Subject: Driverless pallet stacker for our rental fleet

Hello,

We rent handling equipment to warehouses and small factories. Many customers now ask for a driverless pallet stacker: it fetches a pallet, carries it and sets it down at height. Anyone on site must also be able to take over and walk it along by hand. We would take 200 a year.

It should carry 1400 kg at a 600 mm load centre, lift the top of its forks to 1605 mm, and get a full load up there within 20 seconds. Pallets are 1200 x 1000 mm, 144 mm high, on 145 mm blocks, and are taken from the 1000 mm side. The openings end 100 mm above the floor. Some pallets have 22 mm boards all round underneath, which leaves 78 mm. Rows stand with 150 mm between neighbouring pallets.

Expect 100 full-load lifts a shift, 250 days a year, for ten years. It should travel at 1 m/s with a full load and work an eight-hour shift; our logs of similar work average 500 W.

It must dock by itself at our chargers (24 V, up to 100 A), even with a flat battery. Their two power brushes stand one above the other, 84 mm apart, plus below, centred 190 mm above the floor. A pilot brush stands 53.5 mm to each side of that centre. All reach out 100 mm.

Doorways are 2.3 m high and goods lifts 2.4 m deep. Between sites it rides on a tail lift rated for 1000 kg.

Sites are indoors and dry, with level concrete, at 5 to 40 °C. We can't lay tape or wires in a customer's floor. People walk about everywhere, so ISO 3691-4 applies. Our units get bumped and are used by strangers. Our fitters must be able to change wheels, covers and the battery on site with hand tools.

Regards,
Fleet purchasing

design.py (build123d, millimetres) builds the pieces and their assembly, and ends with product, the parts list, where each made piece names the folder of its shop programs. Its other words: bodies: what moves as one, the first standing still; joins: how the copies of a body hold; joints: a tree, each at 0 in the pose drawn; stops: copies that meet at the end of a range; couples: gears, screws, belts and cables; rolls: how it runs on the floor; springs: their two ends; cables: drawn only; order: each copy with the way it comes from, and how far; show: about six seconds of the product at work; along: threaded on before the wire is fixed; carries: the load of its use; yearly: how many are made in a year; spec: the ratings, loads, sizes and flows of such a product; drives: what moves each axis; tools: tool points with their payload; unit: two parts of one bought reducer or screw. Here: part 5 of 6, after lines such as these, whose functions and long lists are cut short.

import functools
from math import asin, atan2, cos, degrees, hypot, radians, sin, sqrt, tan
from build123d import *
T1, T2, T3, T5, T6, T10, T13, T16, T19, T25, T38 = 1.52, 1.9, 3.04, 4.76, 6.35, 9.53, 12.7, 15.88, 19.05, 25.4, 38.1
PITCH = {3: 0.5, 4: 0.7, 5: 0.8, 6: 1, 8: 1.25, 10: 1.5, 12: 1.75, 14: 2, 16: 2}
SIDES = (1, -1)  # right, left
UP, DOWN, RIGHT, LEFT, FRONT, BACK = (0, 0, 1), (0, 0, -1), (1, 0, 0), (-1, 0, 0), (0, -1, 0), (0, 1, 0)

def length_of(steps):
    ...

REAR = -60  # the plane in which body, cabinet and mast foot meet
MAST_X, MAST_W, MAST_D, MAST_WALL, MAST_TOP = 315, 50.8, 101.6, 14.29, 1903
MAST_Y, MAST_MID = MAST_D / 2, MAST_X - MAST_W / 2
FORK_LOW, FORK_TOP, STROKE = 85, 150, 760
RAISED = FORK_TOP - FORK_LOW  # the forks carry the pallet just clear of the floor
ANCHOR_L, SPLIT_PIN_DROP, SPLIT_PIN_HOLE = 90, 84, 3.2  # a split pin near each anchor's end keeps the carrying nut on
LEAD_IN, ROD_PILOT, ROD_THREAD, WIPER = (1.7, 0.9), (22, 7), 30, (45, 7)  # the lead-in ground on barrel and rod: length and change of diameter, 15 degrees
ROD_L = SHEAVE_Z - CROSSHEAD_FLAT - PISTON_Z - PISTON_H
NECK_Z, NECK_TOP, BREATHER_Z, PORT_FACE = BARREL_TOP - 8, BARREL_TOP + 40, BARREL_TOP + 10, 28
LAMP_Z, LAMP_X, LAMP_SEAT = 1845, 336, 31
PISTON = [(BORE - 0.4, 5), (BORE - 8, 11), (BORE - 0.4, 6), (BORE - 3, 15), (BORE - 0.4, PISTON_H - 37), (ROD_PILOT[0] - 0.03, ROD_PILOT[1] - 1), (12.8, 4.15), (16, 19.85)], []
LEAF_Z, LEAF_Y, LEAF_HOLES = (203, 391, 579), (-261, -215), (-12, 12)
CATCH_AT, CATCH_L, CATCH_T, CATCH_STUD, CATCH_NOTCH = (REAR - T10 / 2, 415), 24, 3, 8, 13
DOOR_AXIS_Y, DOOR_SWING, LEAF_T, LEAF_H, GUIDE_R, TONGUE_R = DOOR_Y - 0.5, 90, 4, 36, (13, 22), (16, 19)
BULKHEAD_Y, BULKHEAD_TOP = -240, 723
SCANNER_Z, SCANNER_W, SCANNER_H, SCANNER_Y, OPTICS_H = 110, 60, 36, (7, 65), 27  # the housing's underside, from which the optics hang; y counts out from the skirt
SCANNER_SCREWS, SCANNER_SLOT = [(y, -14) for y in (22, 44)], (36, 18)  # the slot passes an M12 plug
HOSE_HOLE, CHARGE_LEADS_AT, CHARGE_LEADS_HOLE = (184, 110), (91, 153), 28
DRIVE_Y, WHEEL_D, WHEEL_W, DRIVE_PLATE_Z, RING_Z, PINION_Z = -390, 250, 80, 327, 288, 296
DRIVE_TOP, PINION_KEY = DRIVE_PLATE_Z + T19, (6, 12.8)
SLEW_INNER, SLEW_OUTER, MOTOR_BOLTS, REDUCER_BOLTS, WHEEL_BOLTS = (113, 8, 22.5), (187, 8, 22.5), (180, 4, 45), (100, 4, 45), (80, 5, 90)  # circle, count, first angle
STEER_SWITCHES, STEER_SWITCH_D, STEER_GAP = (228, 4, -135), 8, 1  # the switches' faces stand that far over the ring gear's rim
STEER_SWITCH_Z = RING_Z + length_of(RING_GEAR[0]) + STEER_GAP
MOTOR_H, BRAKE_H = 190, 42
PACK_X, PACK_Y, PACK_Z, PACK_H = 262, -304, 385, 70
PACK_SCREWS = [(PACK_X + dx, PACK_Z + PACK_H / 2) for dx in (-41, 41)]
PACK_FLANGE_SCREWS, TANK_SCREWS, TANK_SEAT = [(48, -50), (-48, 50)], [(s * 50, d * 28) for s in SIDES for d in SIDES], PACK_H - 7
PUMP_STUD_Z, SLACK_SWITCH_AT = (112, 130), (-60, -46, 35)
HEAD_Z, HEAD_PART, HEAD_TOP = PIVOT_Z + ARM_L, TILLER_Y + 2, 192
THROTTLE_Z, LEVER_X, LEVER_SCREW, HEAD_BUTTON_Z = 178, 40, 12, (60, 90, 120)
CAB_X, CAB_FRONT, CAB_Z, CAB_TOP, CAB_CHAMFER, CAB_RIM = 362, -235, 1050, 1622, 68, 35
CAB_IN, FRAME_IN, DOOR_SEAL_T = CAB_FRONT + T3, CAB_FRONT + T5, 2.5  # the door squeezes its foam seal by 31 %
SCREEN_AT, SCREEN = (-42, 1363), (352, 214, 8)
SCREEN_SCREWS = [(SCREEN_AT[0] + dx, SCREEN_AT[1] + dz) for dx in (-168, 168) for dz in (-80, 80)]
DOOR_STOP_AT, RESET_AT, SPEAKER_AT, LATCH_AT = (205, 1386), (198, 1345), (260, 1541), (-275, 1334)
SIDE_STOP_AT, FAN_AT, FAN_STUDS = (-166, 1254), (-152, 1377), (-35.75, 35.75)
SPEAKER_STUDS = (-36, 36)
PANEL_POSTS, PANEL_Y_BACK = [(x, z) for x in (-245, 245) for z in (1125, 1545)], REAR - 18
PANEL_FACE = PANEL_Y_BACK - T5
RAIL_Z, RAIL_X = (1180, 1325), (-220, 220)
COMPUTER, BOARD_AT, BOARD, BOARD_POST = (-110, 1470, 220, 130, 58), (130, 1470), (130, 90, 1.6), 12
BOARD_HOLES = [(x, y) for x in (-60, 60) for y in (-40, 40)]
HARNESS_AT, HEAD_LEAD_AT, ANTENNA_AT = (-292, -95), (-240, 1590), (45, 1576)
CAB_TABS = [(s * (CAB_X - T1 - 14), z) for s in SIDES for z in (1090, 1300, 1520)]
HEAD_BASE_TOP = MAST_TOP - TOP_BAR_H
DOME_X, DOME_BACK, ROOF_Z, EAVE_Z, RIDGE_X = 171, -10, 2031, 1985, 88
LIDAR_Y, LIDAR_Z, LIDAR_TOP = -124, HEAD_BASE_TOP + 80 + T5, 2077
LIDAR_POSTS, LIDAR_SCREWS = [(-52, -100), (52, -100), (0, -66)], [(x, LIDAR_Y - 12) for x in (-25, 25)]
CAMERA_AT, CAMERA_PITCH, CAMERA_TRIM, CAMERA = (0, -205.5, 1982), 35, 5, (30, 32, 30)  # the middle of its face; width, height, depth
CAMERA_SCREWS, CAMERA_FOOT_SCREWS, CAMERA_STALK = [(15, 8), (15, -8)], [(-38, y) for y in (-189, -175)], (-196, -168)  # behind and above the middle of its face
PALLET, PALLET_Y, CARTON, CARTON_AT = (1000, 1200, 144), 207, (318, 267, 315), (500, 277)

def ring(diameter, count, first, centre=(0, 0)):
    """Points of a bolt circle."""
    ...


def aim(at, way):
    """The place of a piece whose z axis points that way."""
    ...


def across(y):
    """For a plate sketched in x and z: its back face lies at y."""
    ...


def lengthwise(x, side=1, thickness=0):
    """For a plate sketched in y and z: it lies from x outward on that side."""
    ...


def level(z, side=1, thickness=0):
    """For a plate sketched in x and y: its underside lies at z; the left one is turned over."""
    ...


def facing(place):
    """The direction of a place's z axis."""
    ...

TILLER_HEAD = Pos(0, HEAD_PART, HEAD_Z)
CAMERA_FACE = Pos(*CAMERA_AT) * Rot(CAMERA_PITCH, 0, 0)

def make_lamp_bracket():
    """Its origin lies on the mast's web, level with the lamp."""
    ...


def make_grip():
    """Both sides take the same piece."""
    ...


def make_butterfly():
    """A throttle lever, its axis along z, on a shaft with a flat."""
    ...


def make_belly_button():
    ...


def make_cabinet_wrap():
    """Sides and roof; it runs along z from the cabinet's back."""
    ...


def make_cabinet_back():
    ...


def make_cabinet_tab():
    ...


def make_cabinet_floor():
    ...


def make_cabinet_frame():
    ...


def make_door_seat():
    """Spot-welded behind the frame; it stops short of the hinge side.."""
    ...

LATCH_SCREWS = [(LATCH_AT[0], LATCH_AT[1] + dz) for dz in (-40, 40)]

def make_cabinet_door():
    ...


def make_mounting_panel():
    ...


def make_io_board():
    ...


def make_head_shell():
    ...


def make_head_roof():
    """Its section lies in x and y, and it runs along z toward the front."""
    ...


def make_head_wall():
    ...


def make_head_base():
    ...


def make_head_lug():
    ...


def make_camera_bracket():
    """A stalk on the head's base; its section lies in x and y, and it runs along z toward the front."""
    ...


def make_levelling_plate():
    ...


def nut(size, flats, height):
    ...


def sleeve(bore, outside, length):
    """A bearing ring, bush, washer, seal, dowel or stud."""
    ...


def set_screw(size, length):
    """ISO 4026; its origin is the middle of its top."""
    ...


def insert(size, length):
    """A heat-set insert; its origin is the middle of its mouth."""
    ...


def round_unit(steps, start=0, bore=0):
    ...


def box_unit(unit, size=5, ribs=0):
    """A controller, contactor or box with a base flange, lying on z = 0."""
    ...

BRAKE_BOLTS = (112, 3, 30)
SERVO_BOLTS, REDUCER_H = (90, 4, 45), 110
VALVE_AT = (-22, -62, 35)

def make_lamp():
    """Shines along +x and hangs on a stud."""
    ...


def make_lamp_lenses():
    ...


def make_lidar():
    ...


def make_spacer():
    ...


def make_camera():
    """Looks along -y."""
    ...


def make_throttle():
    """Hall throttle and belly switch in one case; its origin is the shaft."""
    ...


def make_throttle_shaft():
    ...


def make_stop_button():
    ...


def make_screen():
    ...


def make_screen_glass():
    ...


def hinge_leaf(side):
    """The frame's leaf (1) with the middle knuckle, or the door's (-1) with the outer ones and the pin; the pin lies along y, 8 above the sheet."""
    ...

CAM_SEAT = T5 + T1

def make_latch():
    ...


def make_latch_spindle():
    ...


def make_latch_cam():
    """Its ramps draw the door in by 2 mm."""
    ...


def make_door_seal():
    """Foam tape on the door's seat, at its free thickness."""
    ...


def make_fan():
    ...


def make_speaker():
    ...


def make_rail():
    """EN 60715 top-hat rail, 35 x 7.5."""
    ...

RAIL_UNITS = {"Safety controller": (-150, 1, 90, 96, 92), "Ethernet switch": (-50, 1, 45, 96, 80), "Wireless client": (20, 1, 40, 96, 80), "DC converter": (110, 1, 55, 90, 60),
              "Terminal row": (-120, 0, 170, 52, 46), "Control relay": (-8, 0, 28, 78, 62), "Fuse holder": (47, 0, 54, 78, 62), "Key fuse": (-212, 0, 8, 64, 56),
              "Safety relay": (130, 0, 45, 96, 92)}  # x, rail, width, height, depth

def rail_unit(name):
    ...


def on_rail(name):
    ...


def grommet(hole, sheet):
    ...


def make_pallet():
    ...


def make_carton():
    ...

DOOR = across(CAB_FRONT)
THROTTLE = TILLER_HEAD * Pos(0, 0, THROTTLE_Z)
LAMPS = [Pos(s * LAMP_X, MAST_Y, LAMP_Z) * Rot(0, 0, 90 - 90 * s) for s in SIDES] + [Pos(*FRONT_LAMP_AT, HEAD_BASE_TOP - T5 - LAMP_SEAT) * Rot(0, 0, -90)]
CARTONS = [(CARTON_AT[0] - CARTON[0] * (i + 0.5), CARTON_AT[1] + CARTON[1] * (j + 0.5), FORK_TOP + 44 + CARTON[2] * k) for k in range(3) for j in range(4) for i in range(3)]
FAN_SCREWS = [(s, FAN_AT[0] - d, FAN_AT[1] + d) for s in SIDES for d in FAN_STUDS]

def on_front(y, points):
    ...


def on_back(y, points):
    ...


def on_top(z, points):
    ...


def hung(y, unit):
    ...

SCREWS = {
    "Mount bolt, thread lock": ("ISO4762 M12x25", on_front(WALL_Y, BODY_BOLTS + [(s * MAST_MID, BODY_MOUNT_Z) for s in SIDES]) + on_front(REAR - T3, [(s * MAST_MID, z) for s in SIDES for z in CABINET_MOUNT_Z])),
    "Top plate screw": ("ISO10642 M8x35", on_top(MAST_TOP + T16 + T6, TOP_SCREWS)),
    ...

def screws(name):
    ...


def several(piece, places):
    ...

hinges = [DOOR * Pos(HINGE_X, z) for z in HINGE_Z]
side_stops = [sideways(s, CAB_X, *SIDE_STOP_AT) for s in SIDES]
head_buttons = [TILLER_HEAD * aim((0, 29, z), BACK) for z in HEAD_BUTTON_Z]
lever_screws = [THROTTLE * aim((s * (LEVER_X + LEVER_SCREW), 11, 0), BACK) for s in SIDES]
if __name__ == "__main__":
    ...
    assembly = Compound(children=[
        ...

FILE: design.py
        *several(make_grip(), [TILLER_HEAD, TILLER_HEAD * Rot(0, 0, 180)]),  # Grip
        THROTTLE * make_throttle(),  # Throttle-1
        THROTTLE * make_throttle_shaft(),  # Throttle shaft-1
        THROTTLE * round_unit(((9, 2), (6, 18)), 14),  # Belly plunger-1
        *several(make_butterfly(), [THROTTLE * Pos(s * LEVER_X, 0, 0) * Rot(0, s * 90, 0) for s in SIDES]),  # Butterfly lever
        *several(insert(3, 6), lever_screws),  # Lever insert
        *several(set_screw(3, 8), lever_screws),  # Lever set screw
        TILLER_HEAD * level(HEAD_TOP + 4) * make_belly_button(),  # Belly button-1
        TILLER_HEAD * aim((0, 0, HEAD_TOP + 10), DOWN) * insert(6, 10),  # Belly insert-1
        *several(round_unit(((16, 14), (19, 3), (13, 3)), -14), head_buttons + [DOOR * Pos(*RESET_AT)]),  # Push button
        *several(nut(16, 19, 3), [place * Pos(0, 0, -6) for place in head_buttons] + [DOOR * Pos(*RESET_AT, -T3 - 3)]),  # Button nut
        across(REAR) * make_cabinet_wrap(),  # Cabinet wrap-1
        across(REAR) * make_cabinet_back(),  # Cabinet back-1
        *several(make_cabinet_tab(), [hung(REAR - T3, at) * Rot(0, 0, 0 if at[0] > 0 else 180) for at in CAB_TABS]),  # Cabinet tab
        level(CAB_Z) * make_cabinet_floor(),  # Cabinet floor-1
        across(FRAME_IN) * make_cabinet_frame(),  # Cabinet frame-1
        across(FRAME_IN + T1) * make_door_seat(),  # Door seat-1
        across(FRAME_IN) * make_door_seal(),  # Door seal-1
        across(CAB_IN) * make_cabinet_door(),  # Cabinet door-1
        *several(hinge_leaf(1), hinges),  # Hinge frame leaf
        *several(hinge_leaf(-1), hinges),  # Hinge door leaf
        DOOR * Pos(*LATCH_AT) * make_latch(),  # Latch-1
        DOOR * Pos(*LATCH_AT) * make_latch_spindle(),  # Latch spindle-1
        DOOR * Pos(*LATCH_AT, -CAM_SEAT - T3) * make_latch_cam(),  # Latch cam-1
        DOOR * Pos(*SCREEN_AT) * make_screen(),  # Touchscreen-1
        DOOR * Pos(*SCREEN_AT) * make_screen_glass(),  # Screen glass-1
        *several(make_stop_button(), [DOOR * Pos(*DOOR_STOP_AT), *side_stops]),  # Emergency stop button
        Pos(SPEAKER_AT[0], CAB_IN, SPEAKER_AT[1]) * Rot(-90, 0, 0) * make_speaker(),  # Loudspeaker-1
        *several(sleeve(0, 3, 10), on_back(CAB_FRONT, [(SPEAKER_AT[0] + d, SPEAKER_AT[1]) for d in SPEAKER_STUDS])),  # Speaker stud
        *several(nut(3, 5.5, 2.4), on_back(CAB_IN + 2, [(SPEAKER_AT[0] + d, SPEAKER_AT[1]) for d in SPEAKER_STUDS])),  # Speaker nut
        *several(make_fan(), [Pos(s * (CAB_X - T1), *FAN_AT) * Rot(0, -s * 90, 0) for s in SIDES]),  # Fan
        *several(sleeve(0, 4, 35), [aim((s * CAB_X, y, z), (-s, 0, 0)) for s, y, z in FAN_SCREWS]),  # Fan stud
        *several(nut(4, 7, 3.2), [aim((s * (CAB_X - T1 - 25), y, z), (-s, 0, 0)) for s, y, z in FAN_SCREWS]),  # Fan nut
        *several(sleeve(5, 7.1, 18), on_front(REAR, PANEL_POSTS)),  # Panel post
        across(PANEL_Y_BACK) * make_mounting_panel(),  # Mounting panel-1
        *several(sleeve(3, 4.2, BOARD_POST), on_front(PANEL_Y_BACK, [(BOARD_AT[0] + x, BOARD_AT[1] + z) for x, z in BOARD_HOLES])),  # Board post
        hung(PANEL_Y_BACK - BOARD_POST, BOARD_AT) * make_io_board(),  # IO board-1
        hung(PANEL_FACE, COMPUTER) * box_unit(COMPUTER, 4, 12),  # Navigation computer-1
        *several(make_rail(), [hung(PANEL_FACE, (0, z)) for z in RAIL_Z]),  # DIN rail
        on_rail("Safety controller") * rail_unit("Safety controller"),  # Safety controller-1
        on_rail("Ethernet switch") * rail_unit("Ethernet switch"),  # Ethernet switch-1
        on_rail("Wireless client") * rail_unit("Wireless client"),  # Wireless client-1
        on_rail("DC converter") * rail_unit("DC converter"),  # DC converter-1
        on_rail("Terminal row") * rail_unit("Terminal row"),  # Terminal row-1
        on_rail("Control relay") * rail_unit("Control relay"),  # Control relay-1
        on_rail("Fuse holder") * rail_unit("Fuse holder"),  # Fuse holder-1
        on_rail("Key fuse") * rail_unit("Key fuse"),  # Key fuse-1
        on_rail("Safety relay") * rail_unit("Safety relay"),  # Safety relay-1
        Pos(*HARNESS_AT, CAB_Z) * grommet(28, T1),  # Harness grommet-1
        hung(REAR, HEAD_LEAD_AT) * grommet(28, T3),  # Head lead grommet-1
        aim((ANTENNA_AT[0], REAR, ANTENNA_AT[1]), BACK) * round_unit(((16, 12), (50, 14), (40, 4)), -12),  # Antenna-1
        hung(REAR - T3, ANTENNA_AT) * nut(16, 19, 3),  # Antenna nut-1
        level(HEAD_BASE_TOP - T5) * make_head_base(),  # Head base-1
        *several(make_head_lug(), [lengthwise(DOME_X - T1 - T6, s, T6) for s in SIDES]),  # Head lug
        Pos(0, 0, 0) * make_head_shell(),  # Head shell-1
        across(0) * make_head_roof(),  # Head roof-1
        across(DOME_BACK) * make_head_wall(),  # Head wall-1
        *several(make_spacer(), on_top(HEAD_BASE_TOP, LIDAR_POSTS)),  # Lidar spacer
        level(LIDAR_Z - T5) * make_levelling_plate(),  # Levelling plate-1
        Pos(0, LIDAR_Y, LIDAR_Z) * make_lidar(),  # Navigation lidar-1
        across(0) * make_camera_bracket(),  # Camera bracket-1
        CAMERA_FACE * make_camera(),  # Camera-1
        *several(make_lamp_bracket(), [Pos(s * MAST_X, MAST_Y, LAMP_Z) * Rot(0, 0, 90 - 90 * s) * across(0) for s in SIDES]),  # Lamp bracket
        *several(make_lamp(), LAMPS),  # Warning lamp
        *several(make_lamp_lenses(), LAMPS),  # Lamp lens
        *several(nut(8, 13, 6.8), [place * level(LAMP_SEAT + sheet) for place, sheet in zip(LAMPS, (T3, T3, T5))]),  # Lamp nut
        *screws("Mount bolt, thread lock"),  # Mount bolt, thread lock
        *screws("Top plate screw"),  # Top plate screw
        *screws("Clamp screw, thread lock"),  # Clamp screw, thread lock
        *screws("Crosshead screw, thread lock"),  # Crosshead screw, thread lock
        *screws("Bogie screw, thread lock"),  # Bogie screw, thread lock
        *screws("Chain guard screw, thread lock"),  # Chain guard screw, thread lock
        *screws("Hose chain screw"),  # Hose chain screw
        *screws("Height encoder screw, thread lock"),  # Height encoder screw, thread lock
        *screws("Limit switch screw"),  # Limit switch screw
        *screws("Cable comb screw"),  # Cable comb screw
        *screws("Tip sensor screw"),  # Tip sensor screw
        *screws("Carriage box screw"),  # Carriage box screw
        *screws("Castor screw, thread lock"),  # Castor screw, thread lock
        *screws("Wheel bolt, thread lock"),  # Wheel bolt, thread lock
        *screws("Ring gear screw, thread lock"),  # Ring gear screw, thread lock
        *screws("Slewing screw, thread lock"),  # Slewing screw, thread lock
        *screws("Reducer screw"),  # Reducer screw
        *screws("End screw, thread lock"),  # End screw, thread lock
        *screws("Drive plate screw"),  # Drive plate screw
        *screws("Motor screw"),  # Motor screw
        *screws("Brake screw"),  # Brake screw
        *screws("Encoder screw"),  # Encoder screw
        *screws("Servo screw"),  # Servo screw
        *screws("Pack screw"),  # Pack screw
        *screws("Pack flange screw, thread lock"),  # Pack flange screw, thread lock
        *screws("Tank screw"),  # Tank screw
        *screws("Heat plate screw"),  # Heat plate screw
        *screws("Controller screw, thread lock"),  # Controller screw, thread lock
        *screws("Switchgear screw, thread lock"),  # Switchgear screw, thread lock
        *screws("Turret bracket screw"),  # Turret bracket screw
        *screws("Slide screw, nylon patch"),  # Slide screw, nylon patch
        *screws("Battery screw, thread lock"),  # Battery screw, thread lock
        *screws("Bumper screw"),  # Bumper screw
        *screws("Scanner bracket screw, thread lock"),  # Scanner bracket screw, thread lock
        *screws("Scanner screw, thread lock"),  # Scanner screw, thread lock
        *screws("Lead clip screw, thread lock"),  # Lead clip screw, thread lock
        *screws("Bar screw"),  # Bar screw
        *screws("Lug screw"),  # Lug screw
        *screws("Charger screw, thread lock"),  # Charger screw, thread lock
        *screws("Hood screw, nylon patch"),  # Hood screw, nylon patch
        *screws("Hood block screw, nylon patch"),  # Hood block screw, nylon patch
        *screws("Cover screw"),  # Cover screw
        *screws("Leaf screw, thread lock"),  # Leaf screw, thread lock
        *screws("Turret screw"),  # Turret screw
        *screws("Angle sensor screw"),  # Angle sensor screw
        *screws("Tiller cover screw, thread lock"),  # Tiller cover screw, thread lock
        *screws("Grip screw, thread lock"),  # Grip screw, thread lock
        *screws("Tiller head screw"),  # Tiller head screw
        *screws("Cabinet screw, thread lock"),  # Cabinet screw, thread lock
        *screws("Hinge screw, thread lock"),  # Hinge screw, thread lock
        *screws("Frame hinge screw, thread lock"),  # Frame hinge screw, thread lock
        *screws("Door fitting screw"),  # Door fitting screw
        *screws("Cam screw, thread lock"),  # Cam screw, thread lock
        *screws("Panel screw, thread lock"),  # Panel screw, thread lock
        *screws("Rail screw, thread lock"),  # Rail screw, thread lock
        *screws("Board screw, thread lock"),  # Board screw, thread lock
        *screws("Lamp bracket screw, thread lock"),  # Lamp bracket screw, thread lock
        *screws("Head base screw, thread lock"),  # Head base screw, thread lock
        *screws("Camera screw"),  # Camera screw
        *screws("Lidar screw, thread lock"),  # Lidar screw, thread lock
        *screws("Head shell screw, thread lock"),  # Head shell screw, thread lock
        Pos(0, PALLET_Y, FORK_TOP - 100) * make_pallet(),  # Pallet-1
        *several(make_carton(), [Pos(*at) for at in CARTONS]),  # Carton
    ])


# ---------------------------------------------------------------- the product

S235, S355, DC01, C45, ALU = "mild steel S235", "structural steel S355", "steel DC01", "steel C45", "aluminium 6061-T6"
BLACK, GREY, ORANGE, WHITE, RED = "#242426 paint", "#4a4a4c paint", "#f0703c paint", "#f2f2f2 paint", "#e8242c plastic"


def made(material, finish, *names):
    return {name: {"folder": name.lower().replace(" ", "_"), "material": material, "finish": finish} for name in names}


def bought(name, material, finish, grams, *threads, **more):
    return {"bought": name, "material": material, "finish": finish, "grams": grams, **({"threads": [t for row in threads for t in row]} if threads else {}), **more}


def thread(d, starts, way, length, male=False, pitch=None):
    return [{"male": male, "d": d, "pitch": pitch or PITCH[d], "from": list(at), "to": [a + w * length for a, w in zip(at, way)]} for at in starts]


def raised(points, z, origin=(0, 0)):
    return [(x - origin[0], y - origin[1], z) for x, y in points]


def each(name, *numbers):
    return [f"{name}-{k}" for k in numbers]


def upto(name, count=None):
    return each(name, *range(1, 1 + (count or len(SCREWS[name][1]))))


def joined(how, copy, *others):
    return [[copy, other, how] for other in others]


def pairs(how, firsts, seconds):
    return [[a, b, how] for a, b in zip(firsts, seconds)]


def put(way, travel, *copies):
    """One step for each copy, or for each list of copies."""
    return [{"put": copy if isinstance(copy, list) else [copy], "from": list(way), "travel": travel} for copy in copies]

def from_sides(travel, name, per_side=1, inward=False):
    return [step for k, s in enumerate(SIDES) for step in put((-s if inward else s, 0, 0), travel, each(name, *range(k * per_side + 1, (k + 1) * per_side + 1)))]


def fasten(name, *numbers, then=None):
    """One step for the screws of that kind that point the same way; "then" is the rest of their way out."""
    size, places = SCREWS[name]
    ways = {}
    for k in numbers or range(1, len(places) + 1):
        ways.setdefault(facing(places[k - 1]), []).append(f"{name}-{k}")
    travel = float(size.split("x")[1]) + 5
    return [step for way, copies in ways.items() for step in (route(copies, [travel * w for w in way], then) if then else put(way, travel, copies))]


def group(name, first, *steps):
    return [{"group": name, "steps": [{"put": first if isinstance(first, list) else [first]}, *(step for row in steps for step in row)]}]


def route(copy, *moves):
    return [{"put": copy if isinstance(copy, list) else [copy], "path": [list(move) for move in moves]}]


def hinge(name, on, at, axis, span=None, **more):
    return {"name": name, "type": "hinge", "on": on, "moves": more.pop("moves", name), "at": list(at), "axis": list(axis), **({"range": list(span)} if span else {}), **more}


def slide(name, on, at, span, **more):
    return {"name": name, "type": "slide", "on": on, "moves": more.pop("moves", name), "at": list(at), "axis": list(UP), "range": list(span), **more}


GEARBOX = "vertical drive gearbox 30:1, spur and spiral bevel, oil-filled, 1500 kg wheel load"
REDUCER = "planetary reducer 40:1, two stages, 120 N m"
TRACTION = "AC induction motor 24 V 1.5 kW, 4.7 N m at 3050 rpm, 3440 rpm at most"
SERVO = "synchronous servo motor 24 V 750 W, 3000 rpm, 2.4 N m, with absolute encoder"
CASTOR = "sprung swivel castor 125 x 40, polyurethane, spring 10 N/mm preloaded to 400 N, 400 kg on its stop"
SLEWING = "four-point slewing bearing 90 x 210 x 25, sealed"
MAST_ROLLER = "forklift mast roller bearing 35 x 72 x 34, full complement, sealed, with profiled tread, 45 kN"
THROTTLE_NAME = "Hall throttle with belly switch, 5 V, spring return"
DISCONNECT = "emergency stop battery disconnect 24 V 250 A"
CABINET_HINGE = "cabinet hinge 55 x 76, tapped from behind"
CONCEALED_HINGE = "concealed arc hinge 60 x 36, 90 degrees, tapped M4"
CATCH = "quarter-turn door retainer 24 x 9.5 with detents, M5 stud with nylon patch"
LATCH = "quarter-turn cabinet latch with detent and ramped cam"
SCREEN_NAME = "touchscreen panel 14 inch, picture 309 x 174, for a cut-out of 322 x 190, 24 V 20 W"
LAMP = "twin LED warning lamp 24 V 6 W"
BRAKE = "spring-applied brake 16 N m, 24 V 30 W"
ENCODER = "safety encoder 64 pulses, two separate channels, 5 to 24 V"
ANGLE_SENSOR = "hollow-shaft absolute angle encoder, SSI, 5 V"
SHEAVE_BEARING = "sheave bearing NNF 5006 2LS, 30 x 55 x 34, two rows of rollers, sealed and greased for life, 50 kN"
GLAND_NUT = thread(22, [(0, 0, 0)], UP, 4, pitch=1)

PIECES = {
    **made(S355, BLACK, "Right upright", "Left upright", "Foot beam", "Foot plate", "Arm floor", "Arm plate", "Leg", "Leg cheek", "Cross tie", "Anchor shelf", "Bogie plate",
           "Carriage plate", "Carriage side", "Carriage end", "Chain lug", "Fork knee", "Fork", "Nose wall", "Nose skid", "Roller stub"),
    **made(S235, BLACK, "Arm cover", "Foot gusset", "Leg nose", "Leg bridge", "Standoff", "Cylinder saddle", "Cylinder clamp", "Top plate", "Top pad", "Top bar", "Ram stop", "Limit flag", "Bumper plate", "Scanner bracket",
           "Scanner guard", "Chain guard", "Camera bracket", "Lamp bracket", "Head base", "Head lug", "Turret bracket", "Spring post", "Turret", "Tiller spindle", "Swivel plate", "Swivel boss", "Clevis cheek", "Clevis back"),
    **made(S235, GREY, "Tiller arm", "Tiller hub", "Tilt cam", "Arm rail"),
    **made(S355, GREY, "Tiller tang"),
    **made(DC01, BLACK, "Tiller cover"),
    **made(S355, BLACK, "Cylinder base", "Cylinder barrel", "Cylinder neck"),
    **made(S235, ORANGE, "Skirt", "Bulkhead", "Rear wall", "Battery floor", "Web", "Castor plate", "Hood lug", "Weld tab", "Jacking pad", "Scanner seat", "Lid bearer", "Deck bearer", "Battery door"),
    **made(DC01, ORANGE, "Cabinet wrap", "Cabinet back", "Cabinet floor", "Cabinet tab"),
    **made(S235, WHITE, "Cabinet frame"),
    **made(DC01, WHITE, "Door seat", "Cabinet door", "Head shell", "Head wall"),
    **made(DC01, GREY, "Head roof"),
    **made(S235, "zinc steel", "Drive plate", "Centring crank", "Levelling plate"),
    **made(DC01, "zinc steel", "Castor shim"),
    **made(C45, "blackened steel", "Roller axle", "Bogie boss", "Bogie tie", "Bogie pin", "Tiller pin", "Crosshead", "Sheave", "Piston", "Pilot ring", "Ring gear", "Pinion"),
    **made("ductile iron", "blackened steel", "Gland"),
    **made(C45, "chrome", "Piston rod"),
    **made(ALU, "aluminium", "Heat plate", "Mounting panel"),
    **made("ABS", "#f2f2f2 plastic", "Hood", "Hood block", "Deck", "Battery lid"),
    **made("acetal (POM)", "#3c3c3e plastic", "Charging block", "Hose pulley", "Thrust pad"),
    **made("HDPE", "#e8e8e8 plastic", "Battery slide"),
    **made("copper", "#9a9a9a nickel", "Charge bar", "Pilot bar"),
    **made("PA12", "#4a4a4c plastic", "Tiller head front", "Tiller head back", "Butterfly lever", "Belly button", "Cable comb"),
    **made("aluminium A356", GREY, "Grip"),
    **made("FR4", "green plastic", "IO board"),
    **made(S355, BLACK, "Arm web"),
    **{name: {"bought": size, "finish": "blackened steel"} for name, (size, _) in SCREWS.items()},
    "Roller bearing inner": {"bought": "BEARING 6204"}, "Roller bearing outer": {"bought": "BEARING 6204"},
    "Turret bearing inner": {"bought": "BEARING 6005"}, "Turret bearing outer": {"bought": "BEARING 6005"},
    "Turret stop pin": {"bought": "ISO2338 10x20"},
    "Spring foot pin": bought("hardened dowel pin DIN 6325 8 x 90", "bearing steel 100Cr6", "steel", 35), "Spring top pin": bought("hardened dowel pin DIN 6325 8 x 65", "bearing steel 100Cr6", "steel", 26),
    "Spring spacer": bought("nylon spacer 8 x 12 x 25, push fit", "PA6", "black plastic", 2), "Pad shim": bought("shim washer DIN 988 13 x 19 x 0.5", "steel", "steel", 0.6),
    "Speaker stud": {"bought": "STUD M3x10"}, "Fan stud": {"bought": "STUD M4x35"}, "Panel post": {"bought": "STANDOFF M5x18"}, "Board post": {"bought": "STANDOFF M3x12"},
    "Speaker nut": {"bought": "ISO4032 M3"}, "Fan nut": {"bought": "ISO4032 M4"}, "Lamp nut": {"bought": "ISO4032 M8"}, "Anchor nut": {"bought": "ISO4032 M14"},
    "Load roller": bought("polyurethane load roller 80 x 54 on a steel core", "steel", "#2a2a2a plastic", 750),
    "Bogie bush": bought("plain bush 18 x 20 x 20, PTFE-lined", "phosphor bronze", "bronze", 10),
    "Chain guard spacer": bought("spacer 6.4 x 12 x 36", "steel", "zinc steel", 23),
    "Crosshead circlip": bought("circlip DIN 471 30 x 1.5", "spring steel", "blackened steel", 3, flexible=True),
    "Sheave circlip": bought("circlip DIN 472 55 x 2", "spring steel", "blackened steel", 8, flexible=True),
    "Spindle circlip": bought("circlip DIN 471 25 x 1.2", "spring steel", "blackened steel", 2, flexible=True),
    "Stub circlip": bought("circlip DIN 471 35 x 1.5", "spring steel", "blackened steel", 4, flexible=True),
    "Crank circlip": bought("circlip DIN 471 20 x 1.2", "spring steel", "blackened steel", 1.3, flexible=True),
    "Tiller circlip": {"bought": "DIN6799 10"},
    "Wiper": bought("rod wiper 35 x 45 x 7 in a steel case, press fit", "rubber NBR", "black rubber", 12),
    "Piston seal": bought("piston seal 50.8 x 42.8 x 10", "rubber NBR", "black rubber", 7),
    "Guide ring": bought("slit guide ring 50.8 x 47.8 x 15", "PTFE", "brown plastic", 8, flexible=True),
    "Hose-burst valve": bought("hose-burst valve G1/4 with captive face seal, 350 bar", "steel", "zinc steel", 70, thread(13.157, [(0, 0, 0)], UP, 12, True, 1.337)),
    "Breather": bought("breather M5 with sintered filter", "brass", "brass", 3, thread(5, [(0, 0, -5)], UP, 5, True)),
    "Sheave bearing inner": bought(SHEAVE_BEARING, "steel", "steel", 150), "Sheave bearing outer": bought(SHEAVE_BEARING, "steel", "steel", 200),
    "Mast roller inner": bought(MAST_ROLLER, "steel", "steel", 230), "Mast roller outer": bought(MAST_ROLLER, "steel", "steel", 480),
    "Chain anchor": bought("chain anchor M14 for leaf chain BL534, cross-drilled", "steel", "blackened steel", 210, thread(14, [(0, 0, 0)], DOWN, ANCHOR_L, True)),
    "Lift chain": bought("leaf chain BL534, 48 kN, with M14 anchor, cross-drilled", "steel", "steel", 330, thread(14, [(0, 0, 0)], DOWN, ANCHOR_L, True)),
    "Anchor split pin": bought("split pin ISO 1234 3.2 x 25", "steel", "zinc steel", 1.6, set=True),
    "Energy chain end": bought("energy chain end bracket", "PA6", "black plastic", 20, thread(6, [(0, 0, 0)], UP, 14)),
    "Energy chain": bought("energy chain 24 x 17, R48, with end bracket", "PA6", "#8c8c8c plastic", 80, thread(6, [(0, 0, 0)], UP, 14)),
    "Take-up screw, thread lock": bought("shoulder screw ISO 7379 8 x 70, M6", "steel", "blackened steel", 35, thread(6, [(0, 0, 0)], UP, 11, True)),
    "Take-up spacer": bought("spacer 8.1 x 10 x 15", "steel", "zinc steel", 3),
    "Take-up spring": bought("compression spring 0.9 x 12.4 x 80, 12 coils, 0.37 N/mm", "spring steel", "zinc steel", 2.5),
    "Height encoder": bought("draw-wire absolute encoder 2 m, CANopen with 120 ohm terminator, 24 V", "aluminium", "black paint", 400),
    "Limit switch": bought("inductive limit switch 24 V", "PA6", "black plastic", 60),
    "Tip sensor": bought("photoelectric fork tip sensor 24 V", "aluminium", "black paint", 60, thread(4, [(s * 12, 0, 0) for s in SIDES], DOWN, 9)),
    "Pallet switch": bought("photoelectric pallet switch M18, 24 V", "brass", "nickel", 70, thread(18, [(0, 0, 0)], UP, T19 - 1, True, 1)),
    "Carriage box": bought("sensor distributor box M8, 24 V", "PA6", "black plastic", 90),
    "Cover washer": bought("sealing washer 6.2 x 13 x 1.2", "rubber EPDM", "black rubber", 0.2),
    "Charger washer": {"bought": "ISO7089 M5"}, "Bar spring washer": {"bought": "DIN137 M5"}, "Lever set screw": {"bought": "ISO4026 M3x8"}, "Lever insert": {"bought": "INSERT M3x6"}, "Belly insert": {"bought": "INSERT M6x10"},
    "Bogie set screw, thread lock": {"bought": "ISO4026 M5x20"},
    "Cable lug": bought("angled crimp lug 25 mm2, M8, tinned", "copper", "#c8c8c8 nickel", 16), "Lug washer": bought("conical spring washer DIN 6796 M8, drawn pressed flat", "spring steel", "zinc steel", 3),
    "Lead clip": bought("rubber-lined P-clip 18 x 12, DIN 3016", "steel", "black rubber", 8),
    "Battery spacer": bought("spacer 8.4 x 14 x 6.35", "steel", "zinc steel", 5),
    "Safety edge": bought("safety bumper edge, two-channel contact strip", "rubber EPDM", "#2c2c2e rubber", 1300),
    "Safety scanner": bought("safety laser scanner 270 degrees, 24 V 4 W, with lead and M12 plug", "aluminium", "#1c1c1e paint", 280, *(thread(4, [(s * SCANNER_W / 2, *at) for at in SCANNER_SCREWS], (-s, 0, 0), 8) for s in SIDES)),
    "Castor top": bought(CASTOR, "steel", "zinc steel", 1200),
    "Castor fork": bought(CASTOR, "steel", "zinc steel", 1300), "Castor wheel": bought(CASTOR, "polyurethane", "#2a2a2a plastic", 1200),
    "Slewing ring inner": bought(SLEWING, "steel", "steel", 2100, thread(8, raised(ring(*SLEW_INNER), 0), UP, 25)), "Slewing ring outer": bought(SLEWING, "steel", "steel", 3100),
    "Gearbox": bought(GEARBOX, "cast iron", "grey paint", 17000, thread(8, raised(ring(*SLEW_OUTER), RING_Z), DOWN, 15)),
    "Gearbox input": bought(GEARBOX, "steel", "steel", 330), "Gearbox layshaft": bought(GEARBOX, "steel", "steel", 1300),
    "Gearbox output": bought(GEARBOX, "steel", "steel", 3700, thread(10, raised(ring(*WHEEL_BOLTS), 22), UP, 22)),
    "Drive wheel": bought("drive wheel 250 x 80, polyurethane tyre on an iron hub, 1500 kg", "polyurethane", "#2a2a2a plastic", 8500),
    "Traction motor": bought(TRACTION, "aluminium", "aluminium", 13000, thread(6, raised(ring(*BRAKE_BOLTS), MOTOR_H), DOWN, 14)), "Traction rotor": bought(TRACTION, "steel", "steel", 6500),
    "Brake": bought(BRAKE, "steel", "zinc steel", 2700, thread(4, [(s * 24, 0, BRAKE_H) for s in SIDES], DOWN, 10)), "Brake disc": bought(BRAKE, "steel", "steel", 250),
    "Traction encoder": bought(ENCODER, "aluminium", "black paint", 90), "Traction encoder disc": bought(ENCODER, "steel", "steel", 40),
    "Steering reducer": bought(REDUCER, "steel", "blackened steel", 2900, thread(6, raised(ring(*REDUCER_BOLTS), 0), UP, 14), thread(5, raised(ring(*SERVO_BOLTS), REDUCER_H), DOWN, 14)),
    "Reducer output": bought(REDUCER, "steel", "steel", 850, thread(6, [(0, 0, PINION_Z + 1 - DRIVE_TOP)], UP, 16)), "Reducer input": bought(REDUCER, "steel", "steel", 150),
    "Steering servo": bought(SERVO, "aluminium", "black paint", 1900), "Servo rotor": bought(SERVO, "steel", "steel", 1000),
    "End washer": bought("shaft end washer 6.6 x 30 x 3", "steel", "zinc steel", 16),
    "Steering switch": bought("inductive switch M8, long body, flush, 2 mm range, 24 V", "brass", "nickel", 20, thread(STEER_SWITCH_D, [(0, 0, 0)], UP, DRIVE_TOP - STEER_SWITCH_Z, True, 1)),
    "Pump manifold": bought("power pack manifold with gear pump 7 L/min, filter, check valve and relief valve 180 bar", "aluminium", "aluminium", 3600, thread(10, [(x - PACK_X, BULKHEAD_Y - PACK_Y, z - PACK_Z) for x, z in PACK_SCREWS], FRONT, 20),
                            thread(6, raised(PACK_FLANGE_SCREWS, PACK_H), DOWN, 14), thread(20, [VALVE_AT], BACK, 22, pitch=1.5), thread(13.157, [SLACK_SWITCH_AT], RIGHT, 14, pitch=1.337)),
    "Slack chain switch": bought("pressure switch G1/4, opens under 6 bar, bears 300 bar, 24 V", "steel", "zinc steel", 90, thread(13.157, [(0, 0, -12)], UP, 12, True, 1.337)),
    "Pump motor": bought("DC pump motor 24 V 2.2 kW, with two terminal studs and suppression", "steel", "black paint", 9500),
    "Oil tank": bought("oil tank 4.3 L, with breather", "steel", "black paint", 2400, thread(6, raised(TANK_SCREWS, 0), DOWN, 9)),
    "Lowering valve": bought("proportional lowering valve, normally closed, 24 V 20 W", "steel", "black plastic", 400, thread(20, [(0, 0, -18)], UP, 18, True, 1.5)),
    "Traction controller": bought("AC traction motor controller 24 V 200 A, CANopen, with brake output, 5 V supply and throttle input", "aluminium", "black plastic", 1700),
    "Pump controller": bought("DC pump motor controller 24 V 200 A, CANopen, with valve output and switch input", "aluminium", "black plastic", 900),
    "Steering drive": bought("servo drive 24 V 100 A peak, CANopen, with 5 V supply and SSI input", "aluminium", "black plastic", 700),
    "Main contactor": bought("main contactor 24 V 250 A, with mirror contact", "PA6", "black plastic", 480), "Charge contactor": bought("charging contactor 24 V 100 A, with coil diode and auxiliary contact", "PA6", "black plastic", 420),
    "Main fuse": bought("fuse holder with main fuse 200 A, charge fuse 125 A and control fuse 20 A", "PA6", "black plastic", 140),
    "Junction box": bought("distribution box with 250 A busbars and keyed plugs", "PA6", "grey plastic", 520),
    "Horn": bought("horn 24 V 1 A", "steel", "black paint", 230, thread(6, [(0, 0, -9)], UP, 9, True)),
    "Battery": bought("LiFePO4 battery 24 V 180 Ah with BMS protection, thermistor, pull handles and a fused socket for a hand charger", "steel", "grey paint", 58000),
    "Emergency disconnect": bought(DISCONNECT, "PA6", "black plastic", 420, thread(22, [(0, 0, -T10)], UP, T10 + 8, True, 1)), "Disconnect knob": bought(DISCONNECT, "PA6", RED, 30),
    "Key switch": bought("key mode selector, off, manual and automatic, with one supply contact and two mode contacts, 24 V 5 A", "zinc", "chrome", 70, thread(22, [(0, 0, -14)], UP, 14, True, 1)),
    "Battery gauge": bought("battery gauge 24 V", "ABS", "#b4b4b4 plastic", 50, thread(22, [(0, 0, -30)], UP, 30, True, 1)),
    "Panel nut": bought("panel nut M22 x 1", "brass", "nickel", 8, GLAND_NUT),
    "Tiller angle sensor": bought(ANGLE_SENSOR, "aluminium", "black paint", 150), "Angle sensor ring": bought(ANGLE_SENSOR, "steel", "steel", 50),
    "Tilt switch": bought("inductive switch M8, flush, 2 mm range, 24 V", "brass", "nickel", 15, thread(8, [(0, 0, 0)], UP, T10 + 1.5, True, 1)),
    "Tiller bush": bought("plain bush 12 x 14 x 15, PTFE-lined", "phosphor bronze", "bronze", 5),
    "Gas spring": bought("gas spring 6/15, 400 N, 60 mm stroke, damped over its whole stroke", "steel", "black paint", 110),
    "Centring spring": bought("extension spring 2.5 x 20 x 125, 2 N/mm", "spring steel", "zinc steel", 75), "Crank pin": bought("grooved pin with neck DIN 1469 8 x 20", "steel", "zinc steel", 7),
    "Throttle": bought(THROTTLE_NAME, "PA6", "black plastic", 25), "Throttle shaft": bought(THROTTLE_NAME, "steel", "steel", 45), "Belly plunger": bought(THROTTLE_NAME, "steel", "steel", 5, thread(6, [(0, 0, 24)], UP, 10, True)),
    "Push button": bought("push button 16 mm, 24 V 1 A", "brass", "nickel", 14, thread(16, [(0, 0, -14)], UP, 14, True, 1)),
    "Button nut": bought("panel nut M16 x 1", "brass", "nickel", 3, thread(16, [(0, 0, 0)], UP, 3, pitch=1)),
    **{name: bought(CONCEALED_HINGE, "zinc", "zinc steel", 40, thread(4, [(-T5, y - DOOR_AXIS_Y, z) for z in LEAF_HOLES], LEFT, LEAF_T)) for name, y in zip(("Guide leaf", "Tongue leaf"), LEAF_Y)},
    "Catch post": bought(CATCH, "steel", "blackened steel", 5, thread(5, [(0, 0, 0)], DOWN, CATCH_STUD, True)), "Door catch": bought(CATCH, "steel", "blackened steel", 5),
    "Hinge frame leaf": bought(CABINET_HINGE, "zinc", WHITE, 90, thread(5, [(16, y, 0) for y in (-24, 24)], UP, 5.6)),
    "Hinge door leaf": bought(CABINET_HINGE, "zinc", WHITE, 120, thread(5, [(-18, y, 0) for y in (-24, 24)], UP, 5.6)),
    "Latch": bought(LATCH, "zinc", "#9a9a9a paint", 110, thread(3, raised(LATCH_SCREWS, 0, LATCH_AT), UP, 5.6)),
    "Latch spindle": bought(LATCH, "zinc", "chrome", 10, thread(4, [(0, 0, -CAM_SEAT - T3)], UP, 10)),
    "Latch cam": bought(LATCH, "steel", "zinc steel", 30), "Door seal": bought("self-adhesive foam tape 6 x 2.5", "foam", "black rubber", 4),
    "Touchscreen": bought(SCREEN_NAME, "aluminium", "#3a3a3c paint", 2300, thread(3, raised(SCREEN_SCREWS, 0, SCREEN_AT), UP, 5.6)), "Screen glass": bought(SCREEN_NAME, "glass", "#7c7c7c plastic", 230),
    "Emergency stop button": bought("emergency stop button 22 mm, two normally closed contacts, 24 V 3 A", "PA6", RED, 60, thread(22, [(0, 0, -14)], UP, 14, True, 1)),
    "Loudspeaker": bought("loudspeaker 8 ohm 5 W", "steel", "black paint", 110), "Fan": bought("fan 80 x 25, 24 V 2 W", "PBT-GF30", "black plastic", 80),
    "Navigation computer": bought("fanless navigation computer 24 V 40 W, Ethernet, and CAN looped through two sockets", "aluminium", "black paint", 1900),
    "DIN rail": bought("top-hat rail EN 60715 35 x 7.5", "steel", "zinc steel", 160),
    "Safety controller": bought("two-channel safety controller 24 V 5 W, with speed monitor and rail clip", "PA6", "yellow plastic", 330),
    "Ethernet switch": bought("Ethernet switch, 8 ports, 24 V 4 W, with rail clip", "aluminium", "grey paint", 300),
    "Wireless client": bought("wireless client 24 V 5 W, with rail clip", "PA6", "grey plastic", 220),
    "DC converter": bought("regulated DC converter 24 V to 24 V 240 W, with rail clip", "aluminium", "aluminium", 600),
    "Terminal row": bought("row of 32 terminals, with rail clip", "PA6", "grey plastic", 280),
    "Control relay": bought("control relay 24 V 30 A, with rail clip", "PA6", "grey plastic", 110),
    "Fuse holder": bought("three fuse holders, one 15 A and two 5 A, with rail clip", "PA6", "white plastic", 160),
    "Key fuse": bought("fuse terminal 2 A, with rail clip", "PA6", "grey plastic", 20),
    "Safety relay": bought("safety relay 24 V 6 A, four force-guided contacts, with rail clip", "PA6", "yellow plastic", 260),
    **{f"{name} grommet": bought(f"grommet for a {hole} mm hole in {sheet:.1f} mm sheet", "rubber", "black rubber", grams) for name, hole, sheet, grams in
       (("Harness", 28, T1, 2), ("Head lead", 28, T3, 3), ("Bulkhead", 40, T13, 8), ("Hose", 28, T13, 5), ("Rear wall", 36, T10, 6), ("Skirt", CHARGE_LEADS_HOLE, T5, 3), ("Fork", 16, T6, 2))},
    "Antenna": bought("puck antenna 2.4 and 5 GHz, M16 stud, coaxial lead", "ABS", "black plastic", 45, thread(16, [(0, 0, -12)], UP, 12, True, 1)),
    "Antenna nut": bought("panel nut M16 x 1", "brass", "nickel", 3, thread(16, [(0, 0, 0)], UP, 3, pitch=1)),
    "Lidar spacer": bought("hexagon spacer M5 x 80, male and female", "aluminium", "aluminium", 18, thread(5, [(0, 0, 0)], DOWN, 4.5, True), thread(5, [(0, 0, 80)], DOWN, 10)),
    "Navigation lidar": bought("navigation lidar 360 degrees, 24 V 8 W, Ethernet", "aluminium", "#1c1c1e paint", 520, thread(5, raised(LIDAR_SCREWS, 0, (0, LIDAR_Y)), UP, 10)),
    "Camera": bought("time-of-flight obstacle camera, one lens, 75 degrees high and 60 wide, 24 V 5 W, Ethernet", "aluminium", "#1c1c1e paint", 70, thread(4, [(-CAMERA[0] / 2, *at) for at in CAMERA_SCREWS], RIGHT, 7)),
    "Warning lamp": bought(LAMP, "aluminium", "#1c1c1e paint", 210, thread(8, [(0, 0, LAMP_SEAT)], UP, 14, True)), "Lamp lens": bought(LAMP, "PC", "#d0d0d0 plastic", 4),
    "Pallet": bought("block pallet 1200 x 1000", "pine", "pine", 24000, prop=True), "Carton": bought("carton 316 x 265 x 315", "card", "#f6b888 paint", 350, prop=True),
}
# The piston's stud and the gland go in with thread lock
ROD_THREADS = thread(16, [(0, 0, ROD_PILOT[1])], UP, ROD_THREAD) + thread(16, [(0, 0, ROD_L)], DOWN, ROD_THREAD)
for piece, threads in (("Piston", thread(16, [(0, 0, length_of(PISTON[0][:-1]))], UP, PISTON[0][-1][1], True)), ("Piston rod", ROD_THREADS), ("Gland", thread(56, [(0, 0, 0)], UP, 12.85, True, 1.5)),
                       ("Cylinder neck", thread(56, [(0, 0, NECK_TOP - NECK_Z)], DOWN, 15.85, pitch=1.5))):
    PIECES[piece]["threads"] = threads

HANDS = ("right", "left")
BODIES = {
    "frame": ["Foot plate-1"],
    "ram": ["Piston-1", "Piston seal-1", "Guide ring-1", "Piston rod-1", "Crosshead-1", "Crosshead screw, thread lock-1", *upto("Sheave bearing inner", 2), *upto("Crosshead circlip", 3),
            "Chain guard-1", *upto("Chain guard spacer", 2), *upto("Chain guard screw, thread lock")],
    **{f"{hand} sheave": [f"Sheave-{k}", f"Sheave bearing outer-{k}", f"Sheave circlip-{k}"] for k, hand in enumerate(HANDS, 1)},
    "hose pulley": ["Hose pulley-1"],
    "take-up": ["Energy chain-1", "Take-up screw, thread lock-1", "Take-up spacer-1"],
    "carriage": ["Carriage plate-1", "Chain lug-1", "Limit flag-1", "Energy chain end-1", "Hose chain screw-1", "Pallet switch-1", "Carriage box-1", "Pallet-1", *upto("Carton", len(CARTONS)),
                 *(copy for name in ("Carriage side", "Carriage end", "Fork", "Nose skid", "Fork grommet", "Tip sensor", "Carriage box screw") for copy in upto(name, 2)),
                 *(copy for name in ("Fork knee", "Nose wall", "Roller stub", "Mast roller inner", "Stub circlip", "Pad shim", "Thrust pad", "Tip sensor screw") for copy in upto(name, 4)),
                 *upto("Chain anchor", 2), *each("Anchor nut", 5, 6, 7, 8), *each("Anchor split pin", 3, 4)],
    **{f"mast roller {k}": [f"Mast roller outer-{k}"] for k in range(1, 5)},
    **{f"{hand} bogie": [f"Bogie boss-{k + 1}", f"Bogie tie-{k + 1}", *(copy for name in ("Bogie plate", "Bogie bush", "Roller axle", "Bogie screw, thread lock") for copy in each(name, 2 * k + 1, 2 * k + 2)), *each("Roller bearing inner", *range(4 * k + 1, 4 * k + 5))] for k, hand in enumerate(HANDS)},
    **{f"load roller {k}": [f"Load roller-{k}", *each("Roller bearing outer", 2 * k - 1, 2 * k)] for k in range(1, 5)},
    **{f"{hand} castor": [f"Castor fork-{k}"] for k, hand in enumerate(HANDS, 1)},
    **{f"{hand} castor wheel": [f"Castor wheel-{k}"] for k, hand in enumerate(HANDS, 1)},
    "steering": ["Slewing ring outer-1", "Ring gear-1", "Gearbox-1", *upto("Ring gear screw, thread lock")],
    "drive wheel": ["Drive wheel-1", "Gearbox output-1", *upto("Wheel bolt, thread lock")],
    "layshaft": ["Gearbox layshaft-1"],
    "traction rotor": ["Traction rotor-1", "Gearbox input-1", "Brake disc-1", "Traction encoder disc-1"],
    "pinion": ["Pinion-1", "Reducer output-1", "End washer-1", "End screw, thread lock-1"],
    "servo rotor": ["Servo rotor-1", "Reducer input-1"],
    "tiller swivel": ["Tiller spindle-1", "Spindle circlip-1", "Angle sensor ring-1", "Swivel plate-1", "Swivel boss-1", "Clevis back-1", "Tilt switch-1", "Tiller pin-1", "Tiller circlip-1", "Spring foot pin-1",
                      "Centring crank-1", "Crank circlip-1", "Crank pin-1", "Gas spring-1", *each("Spring spacer", 1, 2), *upto("Turret bearing inner", 2), *upto("Clevis cheek", 2)],
    "tiller": ["Tiller arm-1", "Tiller hub-1", "Tilt cam-1", "Spring top pin-1", "Tiller cover-1", "Tiller tang-1", "Tiller head front-1", "Tiller head back-1", "Throttle-1", *upto("Tiller bush", 2), *upto("Arm rail", 2),
               *each("Spring spacer", 3, 4), *upto("Grip", 2), *upto("Grip screw, thread lock"), *upto("Push button", 3), *upto("Button nut", 3), *upto("Tiller cover screw, thread lock"), *upto("Tiller head screw")],
    "throttle": ["Throttle shaft-1", *upto("Butterfly lever", 2), *upto("Lever insert", 2), *upto("Lever set screw", 2)],
    "belly button": ["Belly plunger-1", "Belly button-1", "Belly insert-1"],
    "door": ["Cabinet door-1", "Latch-1", "Touchscreen-1", "Screen glass-1", "Emergency stop button-1", "Panel nut-4", "Push button-4", "Button nut-4", "Loudspeaker-1",
             *upto("Hinge door leaf", 2), *upto("Speaker stud", 2), *upto("Speaker nut", 2), *upto("Hinge screw, thread lock"), *upto("Door fitting screw")],
    **{f"{hand} battery door": [f"Battery door-{k + 1}", *each("Tongue leaf", *range(3 * k + 1, 3 * k + 4)), *each("Leaf screw, thread lock", *range(12 * k + 7, 12 * k + 13))] for k, hand in enumerate(HANDS)},
    **{f"{hand} catch": [f"Door catch-{k}"] for k, hand in enumerate(HANDS, 1)},
    "latch": ["Latch spindle-1", "Latch cam-1", "Cam screw, thread lock-1"],
}

# MIG fillet welds on plate, TIG on the cylinder and on sheet under 3 mm; the encoders' magnet rings sit in retaining compound
# The leg cheeks are butt-welded to the legs from both sides, with full penetration, and ground flush outside
JOINS = [
    *joined("weld", "Foot plate-1", "Foot beam-1", "Right upright-1", "Left upright-1", *upto("Arm floor", 2)),
    *joined("weld", "Foot beam-1", *upto("Leg", 2), *upto("Arm cover", 2), *upto("Arm floor", 2)),
    *pairs("weld", upto("Arm floor", 2), upto("Leg", 2)), *pairs("weld", upto("Arm floor", 2), upto("Arm plate", 2)),
    *joined("weld", "Right upright-1", "Arm plate-1", "Arm cover-1", "Foot gusset-1", "Cross tie-1", *each("Standoff", 1, 3, 5)),
    *joined("weld", "Left upright-1", "Arm plate-2", "Arm cover-2", "Foot gusset-2", "Cross tie-1", *each("Standoff", 2, 4, 6)),
    *joined("weld", "Arm web-1", "Foot plate-1", "Foot beam-1", "Right upright-1", "Arm cover-1"), *joined("weld", "Arm web-2", "Foot plate-1", "Foot beam-1", "Left upright-1", "Arm cover-2"),
    *pairs("weld", upto("Arm plate", 2), upto("Leg", 2)), *pairs("weld", upto("Arm plate", 2), upto("Arm cover", 2)),
    *pairs("weld", each("Leg", 1, 1, 2, 2), upto("Leg cheek", 4)), *pairs("weld", each("Leg nose", 1, 1, 2, 2), upto("Leg cheek", 4)),
    *pairs("weld", each("Leg bridge", 1, 1, 2, 2), upto("Leg cheek", 4)), *joined("weld", "Cross tie-1", "Anchor shelf-1", "Cylinder saddle-1"), *joined("weld", "Top plate-1", "Top bar-1", "Ram stop-1"),
    *joined("weld", "Cylinder barrel-1", "Cylinder base-1", "Cylinder neck-1"),
    *joined("weld", "Carriage plate-1", "Chain lug-1", *upto("Carriage side", 2), *upto("Carriage end", 2), *upto("Fork knee", 4), *upto("Fork", 2)), *joined("weld", "Carriage side-2", "Limit flag-1"),
    *pairs("weld", each("Fork", 1, 1, 2, 2), upto("Nose wall", 4)), *pairs("weld", each("Nose skid", 1, 1, 2, 2), upto("Nose wall", 4)),
    *pairs("weld", each("Fork", 1, 1, 2, 2), upto("Fork knee", 4)), *pairs("weld", each("Carriage side", 1, 1, 2, 2), upto("Roller stub", 4)),
    *pairs("press", upto("Roller stub", 4), upto("Mast roller inner", 4)), *pairs("press", upto("Roller stub", 4), upto("Thrust pad", 4)),
    *pairs("press", each("Bogie plate", 2, 4), upto("Bogie boss", 2)), *pairs("press", each("Bogie boss", 1, 1, 2, 2), upto("Bogie bush", 4)),
    *pairs("press", sorted(2 * upto("Roller axle", 4)), upto("Roller bearing inner", 8)), *pairs("press", sorted(2 * upto("Load roller", 4)), upto("Roller bearing outer", 8)),
    *joined("press", "Crosshead-1", *upto("Sheave bearing inner", 2)), *pairs("press", upto("Sheave", 2), upto("Sheave bearing outer", 2)), *joined("press", "Gland-1", "Wiper-1"),
    *joined("weld", "Skirt-1", "Bulkhead-1", "Rear wall-1", *upto("Castor plate", 2), *upto("Hood lug", 2), *upto("Weld tab", 6), *upto("Jacking pad", 2), *upto("Scanner seat", 2)),
    *joined("weld", "Bulkhead-1", "Battery floor-1", "Lid bearer-1", *upto("Jacking pad", 2), *upto("Web", 2), *upto("Deck bearer", 2)), *joined("weld", "Rear wall-1", "Battery floor-1"),
    *pairs("weld", upto("Castor plate", 2), upto("Web", 2)), *joined("glue", "Hood-1", *upto("Hood block", 2)),
    *joined("glue", "Bumper plate-1", "Safety edge-1"), *joined("glue", "Touchscreen-1", "Screen glass-1"),
    *joined("glue", "Traction rotor-1", "Traction encoder disc-1"), *joined("press", "Drive plate-1", "Pilot ring-1"), *pairs("weld", upto("Scanner bracket", 2), upto("Scanner guard", 2)),
    *joined("press", "Traction rotor-1", "Gearbox input-1", "Brake disc-1"), *joined("press", "Servo rotor-1", "Reducer input-1"),
    *joined("press", "Turret-1", *upto("Turret stop pin", 2), *upto("Turret bearing outer", 2)), *joined("press", "Tiller spindle-1", *upto("Turret bearing inner", 2)), *joined("glue", "Tiller spindle-1", "Angle sensor ring-1"),
    *joined("weld", "Swivel boss-1", "Tiller spindle-1", "Swivel plate-1", "Clevis back-1", *upto("Clevis cheek", 2)), *joined("weld", "Clevis back-1", *upto("Clevis cheek", 2)),
    *joined("press", "Spring foot pin-1", *upto("Clevis cheek", 2)), *joined("press", "Tiller arm-1", "Spring top pin-1"), *joined("press", "Tiller hub-1", *upto("Tiller bush", 2)),
    *joined("press", "Spring foot pin-1", *each("Spring spacer", 1, 2)), *joined("press", "Spring top pin-1", *each("Spring spacer", 3, 4)),
    *joined("weld", "Tiller arm-1", "Tiller hub-1", "Tilt cam-1", "Tiller tang-1", *upto("Arm rail", 2)), *joined("weld", "Tiller hub-1", "Tilt cam-1"),
    *joined("weld", "Turret bracket-1", "Spring post-1"), *joined("press", "Centring crank-1", "Crank pin-1"),
    *pairs("press", upto("Butterfly lever", 2), upto("Lever insert", 2)), *joined("press", "Belly button-1", "Belly insert-1"), *joined("press", "Emergency disconnect-1", "Disconnect knob-1"),
    *joined("weld", "Cabinet wrap-1", "Cabinet floor-1", "Cabinet frame-1", *upto("Cabinet tab", 6)), *joined("weld", "Cabinet frame-1", "Door seat-1"), *joined("glue", "Door seat-1", "Door seal-1"),
    *joined("press", "Cabinet wrap-1", *upto("Fan stud", 4)), *joined("press", "Cabinet back-1", *upto("Panel post", 4)),
    *joined("press", "Cabinet door-1", *upto("Speaker stud", 2)), *joined("press", "Mounting panel-1", *upto("Board post", 4)),
    *([f"DIN rail-{rail + 1}", f"{name}-1", "clamp"] for name, (_, rail, *_) in RAIL_UNITS.items()),
    *joined("weld", "Head base-1", *upto("Head lug", 2)), *joined("weld", "Head shell-1", "Head roof-1", "Head wall-1"),
    *joined("rests", "Pallet-1", *upto("Fork", 2)),
    *([f"Carton-{k}", f"Carton-{k - 12}" if k > 12 else "Pallet-1", "rests"] for k in range(1, len(CARTONS) + 1)),
]

LIFT = (-RAISED, 2 * STROKE - RAISED)
